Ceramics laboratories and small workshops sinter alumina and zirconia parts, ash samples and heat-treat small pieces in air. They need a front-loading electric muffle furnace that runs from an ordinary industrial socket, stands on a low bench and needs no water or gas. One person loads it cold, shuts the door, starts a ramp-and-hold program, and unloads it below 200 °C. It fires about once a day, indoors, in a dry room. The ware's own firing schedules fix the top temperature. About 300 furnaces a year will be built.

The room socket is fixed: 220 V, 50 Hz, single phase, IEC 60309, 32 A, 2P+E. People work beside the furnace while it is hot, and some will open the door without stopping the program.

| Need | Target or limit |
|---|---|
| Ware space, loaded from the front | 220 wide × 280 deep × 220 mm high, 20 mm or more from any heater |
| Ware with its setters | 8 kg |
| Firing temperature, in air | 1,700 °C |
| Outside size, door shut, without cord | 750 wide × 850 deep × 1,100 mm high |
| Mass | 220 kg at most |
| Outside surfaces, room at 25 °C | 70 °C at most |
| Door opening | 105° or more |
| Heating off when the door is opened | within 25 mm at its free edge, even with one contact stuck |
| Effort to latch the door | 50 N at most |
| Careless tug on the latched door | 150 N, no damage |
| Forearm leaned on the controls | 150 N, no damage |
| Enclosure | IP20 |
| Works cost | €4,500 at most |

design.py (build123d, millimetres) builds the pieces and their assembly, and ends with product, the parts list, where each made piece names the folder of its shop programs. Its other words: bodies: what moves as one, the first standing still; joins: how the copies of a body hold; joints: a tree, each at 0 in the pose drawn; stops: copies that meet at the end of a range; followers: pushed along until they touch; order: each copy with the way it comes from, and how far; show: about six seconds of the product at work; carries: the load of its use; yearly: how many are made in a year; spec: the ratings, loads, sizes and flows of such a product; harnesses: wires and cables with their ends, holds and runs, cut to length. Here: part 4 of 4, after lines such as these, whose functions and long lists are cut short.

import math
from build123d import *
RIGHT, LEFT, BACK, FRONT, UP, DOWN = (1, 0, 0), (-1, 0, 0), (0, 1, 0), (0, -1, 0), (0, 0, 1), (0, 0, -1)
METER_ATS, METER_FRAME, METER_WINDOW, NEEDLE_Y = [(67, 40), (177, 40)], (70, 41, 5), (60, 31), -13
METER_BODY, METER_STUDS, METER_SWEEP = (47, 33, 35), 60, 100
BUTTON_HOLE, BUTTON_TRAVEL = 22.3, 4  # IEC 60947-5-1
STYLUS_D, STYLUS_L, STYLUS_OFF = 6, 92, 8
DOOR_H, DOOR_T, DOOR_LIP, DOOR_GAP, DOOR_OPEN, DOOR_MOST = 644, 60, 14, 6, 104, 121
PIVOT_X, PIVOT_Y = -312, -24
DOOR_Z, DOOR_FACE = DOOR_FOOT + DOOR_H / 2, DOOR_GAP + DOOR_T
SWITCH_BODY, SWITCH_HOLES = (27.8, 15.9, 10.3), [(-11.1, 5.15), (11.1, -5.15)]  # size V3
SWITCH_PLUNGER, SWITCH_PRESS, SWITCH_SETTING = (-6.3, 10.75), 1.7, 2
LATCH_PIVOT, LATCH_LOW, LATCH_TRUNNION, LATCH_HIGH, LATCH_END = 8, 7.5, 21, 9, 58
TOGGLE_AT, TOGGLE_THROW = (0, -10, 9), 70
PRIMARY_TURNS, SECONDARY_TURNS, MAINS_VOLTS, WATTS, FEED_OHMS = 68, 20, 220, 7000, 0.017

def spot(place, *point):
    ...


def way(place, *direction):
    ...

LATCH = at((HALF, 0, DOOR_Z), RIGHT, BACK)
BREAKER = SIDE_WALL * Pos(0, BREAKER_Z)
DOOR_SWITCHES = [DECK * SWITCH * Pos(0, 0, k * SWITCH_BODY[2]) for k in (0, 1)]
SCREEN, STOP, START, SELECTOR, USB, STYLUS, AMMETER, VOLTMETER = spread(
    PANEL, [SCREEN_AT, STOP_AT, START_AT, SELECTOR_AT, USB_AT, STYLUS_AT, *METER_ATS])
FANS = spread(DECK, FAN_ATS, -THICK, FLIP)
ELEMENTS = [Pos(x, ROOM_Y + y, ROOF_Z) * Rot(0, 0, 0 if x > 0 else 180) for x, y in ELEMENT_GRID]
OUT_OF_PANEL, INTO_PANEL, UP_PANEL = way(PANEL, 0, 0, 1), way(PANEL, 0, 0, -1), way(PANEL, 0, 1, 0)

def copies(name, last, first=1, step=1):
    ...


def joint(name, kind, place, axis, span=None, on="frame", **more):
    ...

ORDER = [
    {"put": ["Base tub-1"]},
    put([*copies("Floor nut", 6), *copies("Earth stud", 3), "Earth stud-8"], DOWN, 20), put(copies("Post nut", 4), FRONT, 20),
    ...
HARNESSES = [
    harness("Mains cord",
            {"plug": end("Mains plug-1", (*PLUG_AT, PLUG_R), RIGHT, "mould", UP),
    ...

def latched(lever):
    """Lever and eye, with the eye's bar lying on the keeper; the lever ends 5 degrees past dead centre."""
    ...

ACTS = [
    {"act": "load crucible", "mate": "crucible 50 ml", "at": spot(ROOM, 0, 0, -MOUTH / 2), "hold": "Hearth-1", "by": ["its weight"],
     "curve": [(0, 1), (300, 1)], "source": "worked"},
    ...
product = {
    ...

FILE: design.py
    "joints": [
        joint("door", "hinge", (PIVOT_X, PIVOT_Y, DOOR_Z), UP, [DOOR_OPEN - DOOR_MOST, DOOR_OPEN], holds_by="hand"),
        # Drawn as pulled up; the eye's pull of about 600 N, set by its thread, holds the lever on its base past centre
        joint("latch", "hinge", spot(LATCH, LATCH_PIVOT, 0, LATCH_LOW), DOWN, [0, 110], holds_by=["Latch lever-1", "Latch base-1"]),
        joint("eye", "hinge", spot(LATCH, LATCH_TRUNNION, 0, LATCH_HIGH), DOWN, [0, latched(0)["eye"]], on="latch", holds_by="hand"),
        *[joint(f"plunger {k}", "slide", spot(place, *SWITCH_PLUNGER, SWITCH_BODY[2] / 2), way(place, 0, -1), [0, 2.2])
          for k, place in enumerate(DOOR_SWITCHES, 1)],
        joint("breaker", "hinge", spot(BREAKER, *TOGGLE_AT), FRONT, [0, TOGGLE_THROW], holds_by=["Breaker toggle-1", "Breaker-1"]),
        joint("selector", "hinge", spot(SELECTOR, 0, 0, 5), INTO_PANEL, [0, 90], holds_by=["Selector knob-1", "Selector bezel-1"]),
        joint("start", "slide", spot(START, 0, 0, 8), INTO_PANEL, [0, BUTTON_TRAVEL]),
        joint("stop", "slide", spot(STOP, 0, 0, 8), INTO_PANEL, [0, BUTTON_TRAVEL]),
        joint("stylus", "slide", spot(STYLUS, 0, 0, STYLUS_OFF), OUT_OF_PANEL, [0, 20], loose=True, holds_by=["Stylus clip-1", "Stylus-1"]),
        # The current moves each needle against its hairspring
        joint("amps", "hinge", spot(AMMETER, 0, NEEDLE_Y, 2), INTO_PANEL, [0, METER_SWEEP], holds_by="load"),
        joint("volts", "hinge", spot(VOLTMETER, 0, NEEDLE_Y, 2), INTO_PANEL, [0, METER_SWEEP], holds_by="load"),
        joint("left fan", "hinge", spot(FANS[0], 0, 0, 10), DOWN),
        joint("right fan", "hinge", spot(FANS[1], 0, 0, 10), DOWN),
    ],
    "stops": [{"joint": "door", "at": DOOR_OPEN, "between": ["Door plug half-2", "Collar jamb-2"]},
              {"joint": "door", "at": DOOR_OPEN - DOOR_MOST, "between": ["Door buffer-1", "Left side-1"]},
              {"joint": "latch", "at": 0, "between": ["Latch lever-1", "Latch base-1"]}],
    "followers": [{"joint": f"plunger {k}", "between": [f"Switch plunger-{k}", "Switch arm-1"], "toward": -1} for k in (1, 2)],
    "order": ORDER,
    "harnesses": HARNESSES,
    "show": [
        {"move": {"door": DOOR_OPEN}, "seconds": 1.8},
        {"move": latched(60), "seconds": 0.6},
        *[{"move": latched(lever), "seconds": 0.1, "steady": True} for lever in range(50, -1, -10)],
        {"move": {"breaker": TOGGLE_THROW, "selector": 90}, "seconds": 0.5},
        {"move": {"start": BUTTON_TRAVEL}, "seconds": 0.2},
        {"move": {"start": 0}, "seconds": 0.2},
        {"move": {"amps": 62, "volts": 62, "left fan": 1440, "right fan": 1440}, "seconds": 1.5, "steady": True},
    ],
    "carries": [{"on": ["Hearth-1"], "newtons": 100}],
    "spec": {"volts": MAINS_VOLTS, "watts": WATTS, "ip": 20, "hot": dict.fromkeys(copies("Heating element", len(ELEMENTS)), 1750),
             "wetted": ["Hearth-1"],  # only spills reach it: the sample lies in a crucible
             "range_c": [20, 1700], "acts": ACTS},
}
